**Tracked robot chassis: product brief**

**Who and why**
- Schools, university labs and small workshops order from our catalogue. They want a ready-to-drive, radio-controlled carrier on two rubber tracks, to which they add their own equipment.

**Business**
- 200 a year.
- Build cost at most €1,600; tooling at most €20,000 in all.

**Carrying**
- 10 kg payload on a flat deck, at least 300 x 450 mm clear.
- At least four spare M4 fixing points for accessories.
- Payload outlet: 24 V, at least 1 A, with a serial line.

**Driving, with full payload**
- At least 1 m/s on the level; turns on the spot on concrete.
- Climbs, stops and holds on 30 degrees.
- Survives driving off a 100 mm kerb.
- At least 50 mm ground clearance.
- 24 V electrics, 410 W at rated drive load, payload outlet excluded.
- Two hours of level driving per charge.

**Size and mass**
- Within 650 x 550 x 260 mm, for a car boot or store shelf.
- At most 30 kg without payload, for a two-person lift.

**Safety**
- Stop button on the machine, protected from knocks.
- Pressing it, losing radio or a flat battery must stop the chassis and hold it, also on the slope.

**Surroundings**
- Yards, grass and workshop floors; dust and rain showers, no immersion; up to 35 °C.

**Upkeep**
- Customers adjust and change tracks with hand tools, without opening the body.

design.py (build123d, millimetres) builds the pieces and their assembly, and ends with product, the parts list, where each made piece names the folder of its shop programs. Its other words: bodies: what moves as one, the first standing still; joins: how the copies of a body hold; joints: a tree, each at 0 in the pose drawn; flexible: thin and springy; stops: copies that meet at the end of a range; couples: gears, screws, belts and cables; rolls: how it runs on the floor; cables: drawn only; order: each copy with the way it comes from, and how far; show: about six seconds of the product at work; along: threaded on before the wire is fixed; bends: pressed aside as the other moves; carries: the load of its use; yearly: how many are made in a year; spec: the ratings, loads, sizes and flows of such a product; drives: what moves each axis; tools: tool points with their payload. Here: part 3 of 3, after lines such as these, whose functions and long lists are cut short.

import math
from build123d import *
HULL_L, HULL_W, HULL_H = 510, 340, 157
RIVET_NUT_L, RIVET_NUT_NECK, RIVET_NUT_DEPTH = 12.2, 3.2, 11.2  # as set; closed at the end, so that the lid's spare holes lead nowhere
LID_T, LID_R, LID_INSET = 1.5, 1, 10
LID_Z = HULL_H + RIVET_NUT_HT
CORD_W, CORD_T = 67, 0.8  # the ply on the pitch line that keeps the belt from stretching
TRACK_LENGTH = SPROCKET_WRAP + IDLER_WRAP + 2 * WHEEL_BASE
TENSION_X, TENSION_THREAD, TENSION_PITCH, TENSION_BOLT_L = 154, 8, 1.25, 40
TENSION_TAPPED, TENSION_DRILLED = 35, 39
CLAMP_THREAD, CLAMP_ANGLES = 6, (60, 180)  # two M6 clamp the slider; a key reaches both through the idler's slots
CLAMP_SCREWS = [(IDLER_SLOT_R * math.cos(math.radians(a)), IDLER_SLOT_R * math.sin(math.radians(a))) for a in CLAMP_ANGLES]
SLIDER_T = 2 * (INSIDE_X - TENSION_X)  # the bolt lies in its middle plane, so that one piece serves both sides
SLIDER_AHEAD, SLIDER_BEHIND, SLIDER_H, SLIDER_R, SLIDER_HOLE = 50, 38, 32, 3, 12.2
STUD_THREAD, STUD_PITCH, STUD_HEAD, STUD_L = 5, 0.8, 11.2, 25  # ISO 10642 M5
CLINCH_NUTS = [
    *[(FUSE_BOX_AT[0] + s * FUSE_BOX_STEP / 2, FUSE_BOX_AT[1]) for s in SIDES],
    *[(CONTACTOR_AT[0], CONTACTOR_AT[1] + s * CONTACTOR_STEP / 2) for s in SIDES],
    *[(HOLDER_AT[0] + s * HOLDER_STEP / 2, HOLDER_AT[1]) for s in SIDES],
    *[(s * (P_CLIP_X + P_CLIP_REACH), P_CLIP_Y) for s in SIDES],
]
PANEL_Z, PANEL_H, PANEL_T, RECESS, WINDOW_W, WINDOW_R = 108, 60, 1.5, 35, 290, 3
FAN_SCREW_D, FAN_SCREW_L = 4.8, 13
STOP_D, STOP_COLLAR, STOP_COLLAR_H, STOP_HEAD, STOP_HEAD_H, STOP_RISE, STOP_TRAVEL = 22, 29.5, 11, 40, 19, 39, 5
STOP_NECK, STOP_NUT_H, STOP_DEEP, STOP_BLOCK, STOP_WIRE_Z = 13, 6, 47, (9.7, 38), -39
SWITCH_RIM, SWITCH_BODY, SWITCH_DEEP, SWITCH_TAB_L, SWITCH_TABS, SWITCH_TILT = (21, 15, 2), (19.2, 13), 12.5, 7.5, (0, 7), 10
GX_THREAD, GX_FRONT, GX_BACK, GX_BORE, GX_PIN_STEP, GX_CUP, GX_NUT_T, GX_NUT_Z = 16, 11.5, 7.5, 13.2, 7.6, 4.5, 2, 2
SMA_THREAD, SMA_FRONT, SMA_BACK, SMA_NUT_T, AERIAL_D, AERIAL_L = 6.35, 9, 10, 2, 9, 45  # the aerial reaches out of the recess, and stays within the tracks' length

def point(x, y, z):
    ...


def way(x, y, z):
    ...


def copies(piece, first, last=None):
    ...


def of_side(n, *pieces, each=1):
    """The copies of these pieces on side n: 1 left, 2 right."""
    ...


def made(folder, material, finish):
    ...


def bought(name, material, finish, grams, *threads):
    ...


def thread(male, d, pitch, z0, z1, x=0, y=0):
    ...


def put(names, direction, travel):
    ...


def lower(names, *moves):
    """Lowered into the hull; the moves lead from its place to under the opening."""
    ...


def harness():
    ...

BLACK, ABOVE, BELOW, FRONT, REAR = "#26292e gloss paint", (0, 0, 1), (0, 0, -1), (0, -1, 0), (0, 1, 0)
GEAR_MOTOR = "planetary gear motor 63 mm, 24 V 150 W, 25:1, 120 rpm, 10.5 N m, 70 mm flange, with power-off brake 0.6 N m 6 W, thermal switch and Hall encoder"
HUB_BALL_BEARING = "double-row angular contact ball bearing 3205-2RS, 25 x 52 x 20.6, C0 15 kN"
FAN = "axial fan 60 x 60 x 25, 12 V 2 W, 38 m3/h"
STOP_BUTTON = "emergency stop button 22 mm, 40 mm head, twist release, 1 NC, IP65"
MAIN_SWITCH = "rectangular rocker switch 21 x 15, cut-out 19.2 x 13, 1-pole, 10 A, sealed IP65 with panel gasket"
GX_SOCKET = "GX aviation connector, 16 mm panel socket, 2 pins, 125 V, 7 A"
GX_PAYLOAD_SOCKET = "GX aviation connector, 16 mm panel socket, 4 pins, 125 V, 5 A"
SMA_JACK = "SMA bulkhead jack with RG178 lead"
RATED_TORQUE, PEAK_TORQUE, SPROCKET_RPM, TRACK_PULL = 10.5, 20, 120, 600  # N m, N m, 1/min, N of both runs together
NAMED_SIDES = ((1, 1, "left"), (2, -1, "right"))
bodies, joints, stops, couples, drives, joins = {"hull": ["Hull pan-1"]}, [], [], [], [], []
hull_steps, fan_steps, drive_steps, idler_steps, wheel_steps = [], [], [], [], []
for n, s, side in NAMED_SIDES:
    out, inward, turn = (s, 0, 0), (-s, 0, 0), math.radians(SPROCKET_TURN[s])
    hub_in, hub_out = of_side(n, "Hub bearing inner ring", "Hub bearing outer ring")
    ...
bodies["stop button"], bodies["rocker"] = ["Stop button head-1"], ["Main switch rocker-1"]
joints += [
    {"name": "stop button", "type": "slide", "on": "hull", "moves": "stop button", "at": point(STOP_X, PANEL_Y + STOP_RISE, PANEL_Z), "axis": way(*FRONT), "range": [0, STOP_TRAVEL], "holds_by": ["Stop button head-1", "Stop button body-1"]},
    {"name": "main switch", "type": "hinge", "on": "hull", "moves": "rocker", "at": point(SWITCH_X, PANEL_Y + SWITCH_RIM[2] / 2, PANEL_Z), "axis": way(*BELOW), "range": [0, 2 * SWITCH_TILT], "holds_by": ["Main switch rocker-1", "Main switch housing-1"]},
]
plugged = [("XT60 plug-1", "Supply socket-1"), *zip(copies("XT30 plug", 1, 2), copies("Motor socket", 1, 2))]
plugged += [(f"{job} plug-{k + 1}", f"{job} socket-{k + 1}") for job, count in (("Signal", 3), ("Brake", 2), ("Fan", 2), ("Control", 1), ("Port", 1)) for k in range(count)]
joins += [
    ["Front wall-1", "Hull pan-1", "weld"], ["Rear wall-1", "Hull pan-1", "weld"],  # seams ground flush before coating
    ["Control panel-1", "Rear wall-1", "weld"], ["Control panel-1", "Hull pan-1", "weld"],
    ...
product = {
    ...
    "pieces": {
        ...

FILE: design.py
        "Tension slider": {**made("tension_slider", "aluminium 6061-T6", "aluminium"), "threads": [
            {"male": False, "d": TENSION_THREAD, "pitch": TENSION_PITCH, "from": [SLIDER_AHEAD, 0, SLIDER_T / 2], "to": [SLIDER_AHEAD - TENSION_TAPPED, 0, SLIDER_T / 2]},
            *[thread(False, CLAMP_THREAD, 1, 0, SLIDER_T, *spot) for spot in CLAMP_SCREWS],
        ]},
        "Battery tray": made("battery_tray", "aluminium 5052-H32", "aluminium"),
        "Battery strap": made("battery_strap", "aluminium 5052-H32", "aluminium"),
        "Battery pad": made("battery_pad", "foam", "black rubber"),
        "Electronics plate": made("electronics_plate", "aluminium 5052-H32", "aluminium"),
        "Drive board": made("drive_board", "FR4", "green plastic"),
        "Track cord": {**bought(f"endless rubberised aramid belt ply {TRACK_LENGTH:.0f} x {CORD_W} x {CORD_T}", "rubberised fabric", "#38393c rubber", 80), "flexible": True},
        "Gearbox": bought(GEAR_MOTOR, "steel and zinc", "steel", 750),
        "Gearbox shaft": bought(GEAR_MOTOR, "steel C45", "steel", 55),
        "Motor": bought(GEAR_MOTOR, "zinc steel", "grey zinc steel", 1150),
        "Brake": bought(GEAR_MOTOR, "steel", "blackened steel", 250),
        "Encoder": bought(GEAR_MOTOR, "pa6", "black plastic", 20),
        "Parallel key": bought("parallel key DIN6885 A 5 x 5 x 25, steel C45", "steel C45", "bright steel", 4.7),
        "Hub bearing inner ring": bought(HUB_BALL_BEARING, "bearing steel", "steel", 45),
        "Hub bearing outer ring": bought(HUB_BALL_BEARING, "bearing steel", "steel", 125),
        "Idler bearing inner ring": {"bought": "BEARING 6202"},
        "Idler bearing outer ring": {"bought": "BEARING 6202"},
        "Shaft seal": bought("rotary shaft seal 32 x 45 x 7, type A, nbr", "rubber", "black rubber", 11),
        "Bore circlip": bought("bore circlip DIN 472 52 x 2, groove 55 x 2.15", "spring steel", "blackened spring steel", 8.8),
        "Circlip": bought("shaft circlip DIN 471 25 x 1.2, groove 23.9 x 1.3", "spring steel", "blackened spring steel", 1.8),
        "Housing screw": {"bought": "ISO4762 M6x25"},
        "Wheel stud": {"bought": f"ISO10642 M5x{STUD_L}", "finish": "blackened steel"},
        "Wheel washer": {"bought": "ISO7089 M5", "finish": "blackened steel"},
        "Wheel nut": {"bought": "ISO7040 M5", "finish": "blackened steel"},
        "Axle washer": {"bought": "ISO7089 M12"},
        "Axle lock nut": {"bought": "ISO7040 M12"},
        "Tension bolt": {"bought": f"ISO4017 M8x{TENSION_BOLT_L}"},
        "Clamp screw": {"bought": "ISO4762 M6x20", "finish": "zinc steel"},
        "Clamp washer": bought("large or penny washer ISO7093 M6, 18 x 1.6, zinc steel", "mild steel", "zinc steel", 2.8),
        "Idler bolt": {"bought": "ISO4017 M8x20", "finish": "blackened steel"},
        "Large washer": bought("large or penny washer ISO7093 M8, 24 x 2, zinc steel", "mild steel", "zinc steel", 6.2),
        "Spring washer": bought("spring lock washer M8, DIN 127 B, 8.1 x 14.8 x 2", "zinc steel", "zinc steel", 1.6),
        "Rivet nut": bought("closed-end rivet nut M4, flat head, grip 1 to 2.5, steel", "zinc steel", "zinc steel", 1.9, thread(False, 4, 0.7, -RIVET_NUT_NECK, -RIVET_NUT_DEPTH)),
        "Lid screw": {"bought": "ISO4762 M4x12", "finish": "zinc steel"},
        "Lid washer": {"bought": "ISO7089 M4"},
        "Deck screw": {"bought": "ISO4762 M4x12"},
        "Strap screw": {"bought": "ISO4762 M4x14"},
        "Deck washer": {"bought": "ISO7089 M4"},
        "Unit screw": {"bought": "ISO4762 M4x10"},
        "Board screw": {"bought": "ISO4762 M3x6"},
        "Clinch nut": {"bought": "CLINCH M4"},
        "Standoff": {"bought": "STANDOFF M3x10"},
        "Battery": bought("lithium-ion battery pack 7S 25.2 V 12 Ah, 40 A, with protection board and thermistor", "cells in a pvc sleeve", "#2a5db0 plastic", 2200),
        "Fuse box": bought("two-way blade fuse box with minus stud, 32 V 60 A", "pa66", "black plastic", 55),
        "Main fuse": bought("blade fuse ATO 30 A 32 V", "pa66", "green plastic", 1.5),
        "Control fuse": bought("blade fuse ATO 4 A 32 V", "pa66", "pink plastic", 1.5),
        "Fuse holder": bought("blade fuse holder with two feet and leads, 32 V 15 A", "pa66", "black plastic", 9),
        "Charging fuse": bought("blade fuse ATO 5 A 32 V", "pa66", "tan plastic", 1.5),
        "Contactor": bought("DC contactor 50 A, coil 24 V 3 W with diode", "pa66", "black plastic", 120),
        "Receiver": bought("radio control receiver 2.4 GHz, 6 channels, 5 V 30 mA, fail-safe", "abs", "dark grey plastic", 15),
        "Receiver tape": bought("double-sided foam tape pad 44 x 24 x 1", "foam", "grey rubber", 0.5),
        "Cable clip": {**bought("nylon P-clip for 4 mm, 10 wide, M4, black", "pa6", "black plastic", 0.7), "flexible": True},
        "Supply socket": bought("XT60 board connector, 30 A, 60 A peak", "pa66", "yellow plastic", 3.5),
        "Motor socket": bought("XT30 board connector, 15 A, 30 A peak", "pa66", "yellow plastic", 1),
        "Signal socket": bought("JST XH header, 4 pins, 3 A", "pa66", "white plastic", 0.4),
        "Brake socket": bought("JST XH header, 3 pins, 3 A", "pa66", "white plastic", 0.3),
        "Fan socket": bought("JST XH header, 2 pins, 3 A", "pa66", "white plastic", 0.2),
        "Control socket": bought("JST XH header, 5 pins, 3 A", "pa66", "white plastic", 0.5),
        "Port socket": bought("JST XH header, 6 pins, 3 A", "pa66", "white plastic", 0.6),
        "XT60 plug": bought("XT60 cable plug, 30 A, 60 A peak", "pa66", "yellow plastic", 3.5),
        "XT30 plug": bought("XT30 cable plug, 15 A, 30 A peak", "pa66", "yellow plastic", 1),
        "Signal plug": bought("JST XH cable plug, 4 pins, 3 A", "pa66", "white plastic", 0.4),
        "Brake plug": bought("JST XH cable plug, 3 pins, 3 A", "pa66", "white plastic", 0.3),
        "Fan plug": bought("JST XH cable plug, 2 pins, 3 A", "pa66", "white plastic", 0.2),
        "Control plug": bought("JST XH cable plug, 5 pins, 3 A", "pa66", "white plastic", 0.5),
        "Port plug": bought("JST XH cable plug, 6 pins, 3 A", "pa66", "white plastic", 0.6),
        "Stop button body": bought(STOP_BUTTON, "pa6", "black plastic", 14, thread(True, STOP_D, 1.5, -STOP_NECK, -0.5)),
        "Stop button head": bought(STOP_BUTTON, "pa6", "red plastic", 14),
        "Stop button nut": bought(STOP_BUTTON, "pa6", "grey plastic", 4, thread(False, STOP_D, 1.5, -PANEL_T - STOP_NUT_H, -PANEL_T)),
        "Stop button contacts": bought(STOP_BUTTON, "pa6", "grey plastic", 17),
        "Main switch housing": bought(MAIN_SWITCH, "pa66", "black plastic", 3),
        "Main switch rocker": bought(MAIN_SWITCH, "pa66", "black plastic", 1),
        "Voltmeter": bought("snap-in panel voltmeter 48 x 29, 5 to 30 V, 20 mA, potted, IP65 with panel gasket", "abs", "black plastic", 18),
        "Charging socket": bought(GX_SOCKET, "zinc alloy, nickel plated", "nickel", 9.6, thread(True, GX_THREAD, 1, 0, GX_FRONT)),
        "Charging socket insert": bought(GX_SOCKET, "phenolic", "black plastic", 1.2),
        "Charging socket pins": bought(GX_SOCKET, "brass, silver plated", "brass", 0.9),
        "Charging socket nut": bought(GX_SOCKET, "brass, nickel plated", "nickel", 1.4, thread(False, GX_THREAD, 1, GX_NUT_Z, GX_NUT_Z + GX_NUT_T)),
        "Payload socket": bought(GX_PAYLOAD_SOCKET, "zinc alloy, nickel plated", "nickel", 9.6, thread(True, GX_THREAD, 1, 0, GX_FRONT)),
        "Payload socket insert": bought(GX_PAYLOAD_SOCKET, "phenolic", "black plastic", 1.2),
        "Payload socket pins": bought(GX_PAYLOAD_SOCKET, "brass, silver plated", "brass", 1),
        "Payload socket nut": bought(GX_PAYLOAD_SOCKET, "brass, nickel plated", "nickel", 1.4, thread(False, GX_THREAD, 1, GX_NUT_Z, GX_NUT_Z + GX_NUT_T)),
        "Socket cap": bought("rubber dust cap for GX16", "rubber", "black rubber", 2),
        "Aerial jack": bought(SMA_JACK, "brass", "brass", 4, thread(True, SMA_THREAD, 0.7, -PANEL_T, SMA_FRONT)),
        "Aerial jack nut": bought(SMA_JACK, "brass", "brass", 0.5, thread(False, SMA_THREAD, 0.7, 0, SMA_NUT_T)),
        "Aerial": bought("stub aerial 2.4 GHz, SMA", "abs", "black plastic", 4, thread(False, SMA_THREAD, 0.7, SMA_NUT_T + 2, SMA_FRONT)),
        "Fan frame": bought(FAN, "pbt, glass-filled", "black plastic", 38),
        "Fan rotor": bought(FAN, "pbt, glass-filled, on a steel ring magnet", "dark grey plastic", 26),
        "Fan filter": bought("fan filter guard 60 mm with foam mat", "abs", "black plastic", 12),
        "Fan screw": {"bought": f"TAPPING {FAN_SCREW_D}x{FAN_SCREW_L}"},
    },
    "bodies": bodies,
    "joins": joins,
    "joints": joints,
    "stops": stops,
    "couples": couples,
    "drives": drives,
    "bends": [of_side(n, "Track cord", "Idler") for n, _, _ in NAMED_SIDES],  # the idler draws the track taut; the cord lies in the rubber and doesn't touch it
    # The sprockets run on the tracks and not on the floor; the tracks go round with them, and the chassis steers by their two speeds
    "rolls": {"along": [0, -1, 0], "wheels": [[f"{side} sprocket", f"Sprocket-{n}"] for n, _, side in NAMED_SIDES]},
    "tools": [{"on": "Lid-1", "at": point(0, 0, LID_Z + LID_T), "payload_kg": 10}],
    "carries": [{"on": ["Lid-1"], "newtons": 100}],
    # Battery, 25.2 V, 40 A: XT60 plug, 4 mm2 to the fuse box's plus and minus studs. Charged at 3 A from the two-pin GX16 socket through the 5 A fuse and its XT30 plug,
    #   to 28.7 V, which leaves 30 Wh of room for what the motors return downhill (2 A).
    # Drive rail, 24 V, 16 A rated and 32 A peak: main fuse 30 A, contactor, 4 mm2 and XT60 plug to the drive board's J1.
    #   Left and right motor, 8 A rated and 16 A peak: a synchronous H-bridge each, J2 and J3, XT30 plugs, 2.5 mm2.
    # Control rail, 24 V, 2.5 A: control fuse 4 A, main switch, then the voltmeter, the stop button and J7; 0.75 mm2, but 0.33 mm2 (AWG 22) in the four leads of J7,
    #   the most that a JST XH contact takes. An electrolytic capacitor on the board damps this rail when the main switch closes.
    #   Payload, 1.5 A through a resettable fuse, with a serial line for commands and encoder counts: J12, four cores to the four-pin GX16 socket.
    # Run rail, 24 V, 0.7 A: from the stop button's NC contact to J7. It feeds the precharge resistor, the contactor's coil (J7) and both brake coils (J8 and J9, three cores each,
    #   the third from the motor's thermal switch). The stop button, the main switch, the control fuse or a flat battery thus drop the contactor and let the brakes fall in, whatever
    #   the controller does: 15 N m on each sprocket, where 30 degrees with the payload ask 9. The controller drops them too at rest, and when the radio or the drive rail fails.
    #   It closes the contactor only on a precharged rail and with the sticks in the middle, and stays off if the contact has stuck.
    # Gate rail, 12 V, 0.4 A, from the control rail by the board's converter: gate drivers, and left and right fan on J10 and J11.
    # Logic rail, 5 V, 0.1 A, likewise: controller, left and right encoder on J4 and J5, receiver on J6, four cores each. The receiver's coax goes to the aerial.
    # The wires end in crimped rings on the studs and in insulated push-ons on the tabs, which aren't drawn
    "cables": harness(),
    "order": [
        {"put": ["Hull pan-1"]},
        *hull_steps,
        put(copies("Floor rail", 1, 2), ABOVE, HULL_H),
        put("Control panel-1", REAR, 45),
        put(copies("Tension doubler", 1, 2), FRONT, 20),
        put("Front wall-1", FRONT, 20),
        put("Rear wall-1", REAR, 20),
        put(copies("Side rim", 1, 2), ABOVE, 20),
        put(copies("End rim", 1, 2), ABOVE, 20),
        put(copies("Rivet nut", 1, 16), ABOVE, HULL_H),
        *fan_steps,
        *drive_steps,
        *idler_steps,
        *wheel_steps,
        put(["Stop button body-1", "Stop button head-1"], REAR, 60),
        lower("Stop button nut-1", (0, -40, 0)),
        lower("Stop button contacts-1", (0, -30, 0)),
        put(["Main switch housing-1", "Main switch rocker-1"], REAR, 60),
        put("Voltmeter-1", REAR, 60),
        lower(["Charging socket-1", "Charging socket insert-1", "Charging socket pins-1"], (0, -40, 0)),
        lower(["Payload socket-1", "Payload socket insert-1", "Payload socket pins-1"], (0, -40, 0)),
        lower("Aerial jack-1", (0, -40, 0)),
        put(["Charging socket nut-1", "Payload socket nut-1", "Aerial jack nut-1"], REAR, 45),
        put([*copies("Socket cap", 1, 2), "Aerial-1"], REAR, 45),
        {"group": "board", "steps": [{"put": ["Drive board-1"]}, put([socket for _, socket in plugged], ABOVE, 20)]},  # then lacquered against damp
        {"group": "electronics", "steps": [
            {"put": ["Electronics plate-1"]},
            put(copies("Clinch nut", 1, len(CLINCH_NUTS)) + copies("Standoff", 1, 4), BELOW, 20),
            put("@board", ABOVE, 20),
            put(copies("Board screw", 1, 4), ABOVE, 30),
            put(["Fuse box-1", "Fuse holder-1", "Contactor-1", "Receiver tape-1", *copies("Cable clip", 1, 2)], ABOVE, 40),
            put(["Receiver-1", *copies("Unit screw", 1, len(CLINCH_NUTS))], ABOVE, 60),
        ]},
        put("@electronics", ABOVE, HULL_H),
        {"group": "tray", "steps": [{"put": ["Battery tray-1"]}, put("Battery pad-1", ABOVE, 30)]},
        put("@tray", ABOVE, HULL_H),
        put("Battery-1", ABOVE, HULL_H),
        put(copies("Battery strap", 1, 2), ABOVE, HULL_H),
        put(copies("Deck washer", 1, 8), ABOVE, HULL_H),
        put(copies("Deck screw", 1, 4) + copies("Strap screw", 1, 4), ABOVE, HULL_H),  # with thread locker, like the screws on the plate
        put([plug for plug, _ in plugged], ABOVE, HULL_H),
        lower(["XT60 plug-2", "XT30 plug-3"], (0, 15, 0)),
        put(["Main fuse-1", "Control fuse-1", "Charging fuse-1"], ABOVE, HULL_H),
        put("Lid gasket-1", ABOVE, 20),
        {"group": "lid", "steps": [{"put": ["Lid-1"]}, put(copies("Lid rib", 1, 2), BELOW, 20)]},
        put("@lid", ABOVE, 40),
        put(copies("Lid washer", 1, 4), ABOVE, 20),
        put(copies("Lid screw", 1, 4), ABOVE, 25),
    ],
    "show": [
        {"move": {"main switch": 2 * SWITCH_TILT}, "seconds": 0.4},
        {"move": {"roll": 600}, "seconds": 2.5},
        {"move": {"roll": 0}, "seconds": 2.5},
        {"move": {"stop button": STOP_TRAVEL}, "seconds": 0.4},
    ],
    # The hull sheds rain and drains through its floor, but isn't watertight. At rated load each gear motor loses 60 W. Its fan blows about 15 m3/h of filtered air
    # over it (0.8 W/K), and flange, housing and wall take 0.5 W/K: about 50 K at the can, and 15 K in the air that leaves. A thermal switch guards each winding.
    "spec": {
        "grams": 24000, "volts": 24, "watts": 410,
        "loads": [load for n, _, side in NAMED_SIDES for load in ({"joint": f"{side} sprocket", "newton_metres": PEAK_TORQUE}, {"on": f"Idler-{n}", "newtons": TRACK_PULL, "way": way(*REAR)})],
    },
}
